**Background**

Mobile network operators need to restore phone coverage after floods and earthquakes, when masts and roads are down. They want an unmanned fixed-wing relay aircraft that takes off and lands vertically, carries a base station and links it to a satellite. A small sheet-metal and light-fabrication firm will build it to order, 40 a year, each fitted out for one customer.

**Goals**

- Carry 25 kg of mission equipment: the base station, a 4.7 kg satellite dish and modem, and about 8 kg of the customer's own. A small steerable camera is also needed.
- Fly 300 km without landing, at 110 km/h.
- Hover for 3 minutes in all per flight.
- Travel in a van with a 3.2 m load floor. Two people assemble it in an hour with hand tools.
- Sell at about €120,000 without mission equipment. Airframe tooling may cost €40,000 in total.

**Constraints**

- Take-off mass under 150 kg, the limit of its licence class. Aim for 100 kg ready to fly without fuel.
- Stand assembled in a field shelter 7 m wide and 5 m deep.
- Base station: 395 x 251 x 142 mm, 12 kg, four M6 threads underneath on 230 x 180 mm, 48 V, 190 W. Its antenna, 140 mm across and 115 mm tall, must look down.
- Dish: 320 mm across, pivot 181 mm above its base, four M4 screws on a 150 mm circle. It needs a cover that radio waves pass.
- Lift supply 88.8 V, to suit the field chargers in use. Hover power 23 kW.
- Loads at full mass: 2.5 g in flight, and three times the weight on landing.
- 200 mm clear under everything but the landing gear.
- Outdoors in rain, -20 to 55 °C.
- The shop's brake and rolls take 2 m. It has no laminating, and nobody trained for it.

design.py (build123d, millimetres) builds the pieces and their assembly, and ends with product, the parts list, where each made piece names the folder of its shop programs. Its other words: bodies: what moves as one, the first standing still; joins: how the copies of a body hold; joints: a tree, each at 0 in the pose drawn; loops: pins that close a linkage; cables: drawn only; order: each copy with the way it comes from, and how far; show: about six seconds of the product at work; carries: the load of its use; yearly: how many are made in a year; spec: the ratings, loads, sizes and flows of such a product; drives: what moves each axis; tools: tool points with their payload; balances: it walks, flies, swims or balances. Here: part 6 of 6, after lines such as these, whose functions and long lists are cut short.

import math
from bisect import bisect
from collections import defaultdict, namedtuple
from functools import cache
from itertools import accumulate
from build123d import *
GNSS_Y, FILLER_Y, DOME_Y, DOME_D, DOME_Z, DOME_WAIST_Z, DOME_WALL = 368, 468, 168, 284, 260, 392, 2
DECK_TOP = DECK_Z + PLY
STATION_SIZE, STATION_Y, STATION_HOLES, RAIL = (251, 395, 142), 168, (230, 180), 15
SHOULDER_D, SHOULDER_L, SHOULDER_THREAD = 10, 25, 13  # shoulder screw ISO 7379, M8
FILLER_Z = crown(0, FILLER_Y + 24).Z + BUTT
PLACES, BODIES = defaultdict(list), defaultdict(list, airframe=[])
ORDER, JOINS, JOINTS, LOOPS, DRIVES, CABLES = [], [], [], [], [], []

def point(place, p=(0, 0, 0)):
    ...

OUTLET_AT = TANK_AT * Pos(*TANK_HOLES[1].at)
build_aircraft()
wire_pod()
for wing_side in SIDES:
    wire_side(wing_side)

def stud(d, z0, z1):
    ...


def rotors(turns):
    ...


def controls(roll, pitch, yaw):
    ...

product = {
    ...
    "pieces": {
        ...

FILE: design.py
        "Washer": {"bought": "ISO7089 M6", "finish": "stainless steel", "material": "stainless steel 304"},
        "Tapping screw": {"bought": "TAPPING 2.9x9.5", "finish": "stainless steel", "material": "stainless steel 304"},
        "Cowl screw": {"bought": "TAPPING 2.9x16", "finish": "stainless steel", "material": "stainless steel 304"},
        "Screw M3x8, thread lock": {"bought": "ISO7380 M3x8", "finish": "stainless steel", "material": "stainless steel 304"},
        "Camera screw, nylon patch": {"bought": "ISO7380 M3x8", "finish": "stainless steel", "material": "stainless steel 304"},
        "Latch screw, nylon patch": {"bought": "ISO7380 M3x8", "finish": "stainless steel", "material": "stainless steel 304"},  # liquid thread lock would crack the ASA
        "Screw M4x8, thread lock": {"bought": "ISO7380 M4x8", "finish": "stainless steel", "material": "stainless steel 304"},
        "Screw M4x10, thread lock": {"bought": "ISO7380 M4x10", "finish": "stainless steel", "material": "stainless steel 304"},
        "Screw M4x12": {"bought": "ISO7380 M4x12", "finish": "stainless steel", "material": "stainless steel 304"},
        "Screw M4x20": {"bought": "ISO7380 M4x20", "finish": "stainless steel", "material": "stainless steel 304"},
        "Screw M4x35": {"bought": "ISO7380 M4x35", "finish": "stainless steel", "material": "stainless steel 304"},
        "Screw M5x12, thread lock": {"bought": "ISO7380 M5x12", "finish": "stainless steel", "material": "stainless steel 304"},
        "Screw M6x12, thread lock": {"bought": "ISO7380 M6x12", "finish": "stainless steel", "material": "stainless steel 304"},
        "Screw M6x16, thread lock": {"bought": "ISO7380 M6x16", "finish": "stainless steel", "material": "stainless steel 304"},
        "Screw M6x25, thread lock": {"bought": "ISO7380 M6x25", "finish": "stainless steel", "material": "stainless steel 304"},
        "Screw M6x30": {"bought": "ISO7380 M6x30", "finish": "stainless steel", "material": "stainless steel 304"},
        "Blade bolt, thread lock": {"bought": "shoulder screw ISO 7379 10 x 25, M8, class 12.9", "finish": "zinc steel", "material": "alloy steel 42CrMo4", "grams": 29, "threads": [stud(8, -SHOULDER_L, -SHOULDER_L - SHOULDER_THREAD)]},
        "Wing set screw, locking patch": {"bought": "ISO4026 M5x16", "finish": "stainless steel", "material": "stainless steel 304"},
        "Exhaust screw": {"bought": "ISO4762 M5x12", "finish": "stainless steel", "material": "stainless steel 304"},
        "Clamp screw, thread lock": {"bought": "ISO4762 M4x40", "finish": "stainless steel", "material": "stainless steel 304"},
        "Seat screw, thread lock": {"bought": "ISO4762 M4x12", "finish": "stainless steel", "material": "stainless steel 304"},
        "Hub screw, thread lock": {"bought": "ISO4762 M5x45", "finish": "stainless steel", "material": "stainless steel 304"},
        "Pusher screw, thread lock": {"bought": "ISO4762 M5x40", "finish": "stainless steel", "material": "stainless steel 304"},
        "Long lock screw, locking patch": {"bought": "ISO4762 M5x35", "finish": "blackened steel", "material": "stainless steel 304"},
        "Short lock screw, locking patch": {"bought": "ISO4762 M5x20", "finish": "blackened steel", "material": "stainless steel 304"},
        "Front boom bolt, locking patch": {"bought": "ISO4762 M8x100", "finish": "zinc steel", "material": "alloy steel 42CrMo4"},  # class 10.9, 22 N m
        "Rear boom bolt, locking patch": {"bought": "ISO4762 M8x90", "finish": "zinc steel", "material": "alloy steel 42CrMo4"},  # class 10.9, 22 N m
        "Bow bolt": {"bought": "ISO4762 M6x75", "finish": "stainless steel", "material": "stainless steel 304"},
    },
    "bodies": dict(BODIES),
    "joins": JOINS,
    "joints": JOINTS,
    "loops": LOOPS,
    "drives": DRIVES,
    # Rails
    #   88.8 V (100.8 full), 250 A in hover at 140 kg (1950 rpm and 24 N m a rotor, of 28 rated), 485 A peak (37 N m, thrust 1.5 times the weight):
    #     two packs in series, 50 mm2 to the 600 A distributor (arming plug, contactor, a fuse for each rotor),
    #     10 mm2 pairs through the 150 A root and boom connectors to the four 150 A speed controllers, three phase leads to each motor.
    #   Generator, three phases, 1500 W: to the power unit, which makes the next two rails and charges the packs and the backup battery.
    #     When the engine stands it draws on the packs, by the same fused lead, which leaves the distributor ahead of the contactor.
    #   48 V, 4 A of 5: base station.
    #   28 V, 14 A of 20 with all servos at work: 5 A to modem and dish (one hybrid coaxial cable) and, on an output of its own, 9 A to the power board.
    #     There supply and backup battery meet through diodes on three separate buses, and each branch has its own fuse:
    #     autopilot, contactor coil and engine unit (ignition, pump, throttle servo); left servos and left radio; right servos and right radio.
    #     Bay fan and gimbal (12 V 1 A) hang on the supply alone. The backup battery carries the rest for 35 minutes.
    #   8.4 V, 12 A a side: from a regulator to that side's aileron, elevator and rudder servo, compass and position light; the grey looms carry it with CAN.
    # Gimbal: its controller takes CAN from the autopilot and gives Ethernet to a radio; the slip ring passes 12 V (2 ways), Ethernet (4), the tilt motor (3) and the sensor bus (2).
    # Thin cables have two or more cores and carry their own return. Their plugs at the cased units and servos are left out
    # Stop: the button is on the ground station. Without the autopilot's two enable contacts the board cuts the plus leads of contactor and engine unit.
    #   By hand, the arming plug breaks the lift circuit, and the master switch the backup battery's lead and the power unit's enable loop.
    # The bay fan draws air in under the nose; it leaves by the belly behind the tank, where the drains are too. The bulkhead shuts the bay off from the engine, which has its own scoops.
    # Petrol leaves the tank by its top, in one unbroken hose under suction, to the pump behind the bulkhead.
    "cables": CABLES,
    "order": ORDER,
    "balances": True,
    # The base station, dish and modem are drawn; 8 kg more make up the 25 kg of mission equipment.
    "tools": [{"on": "Base station-1", "at": [0, STATION_Y, DECK_TOP + RAIL], "payload_kg": 8}],
    "carries": [{"on": ["Tank deck-1"], "newtons": 150}],  # fuel
    "show": [
        {"move": {**rotors(3), "camera pan": 90, "camera tilt": 20}, "seconds": 1.5},
        {"move": {**rotors(8), "pusher": 1080, "throttle": 70, **controls(20, 25, 25), "dish azimuth": 90, "dish elevation": 45}, "seconds": 1.5, "steady": True},
        {"move": {**rotors(12), "pusher": 2880, **controls(-20, -25, -25), "camera pan": 170, "camera tilt": -60}, "seconds": 1.5, "steady": True},
        {"move": {**rotors(13), "pusher": 5040, "throttle": 45, **controls(0, 0, 0), "camera pan": 90, "camera tilt": 0, "dish azimuth": 170, "dish elevation": 10}, "seconds": 1.5, "steady": True},
    ],
    "spec": {"grams": 100000, "size": [6000, None, 1100], "volts": 88.8, "watts": 23000, "use": "aircraft, outdoor", "celsius": [-20, 55],
             "flows": [{"of": "petrol", "bar": 0, "in": [0, FILLER_Y, FILLER_Z + 10], "out": point(OUTLET_AT, (0, 0, 18)), "bore": 2.5}]},
}
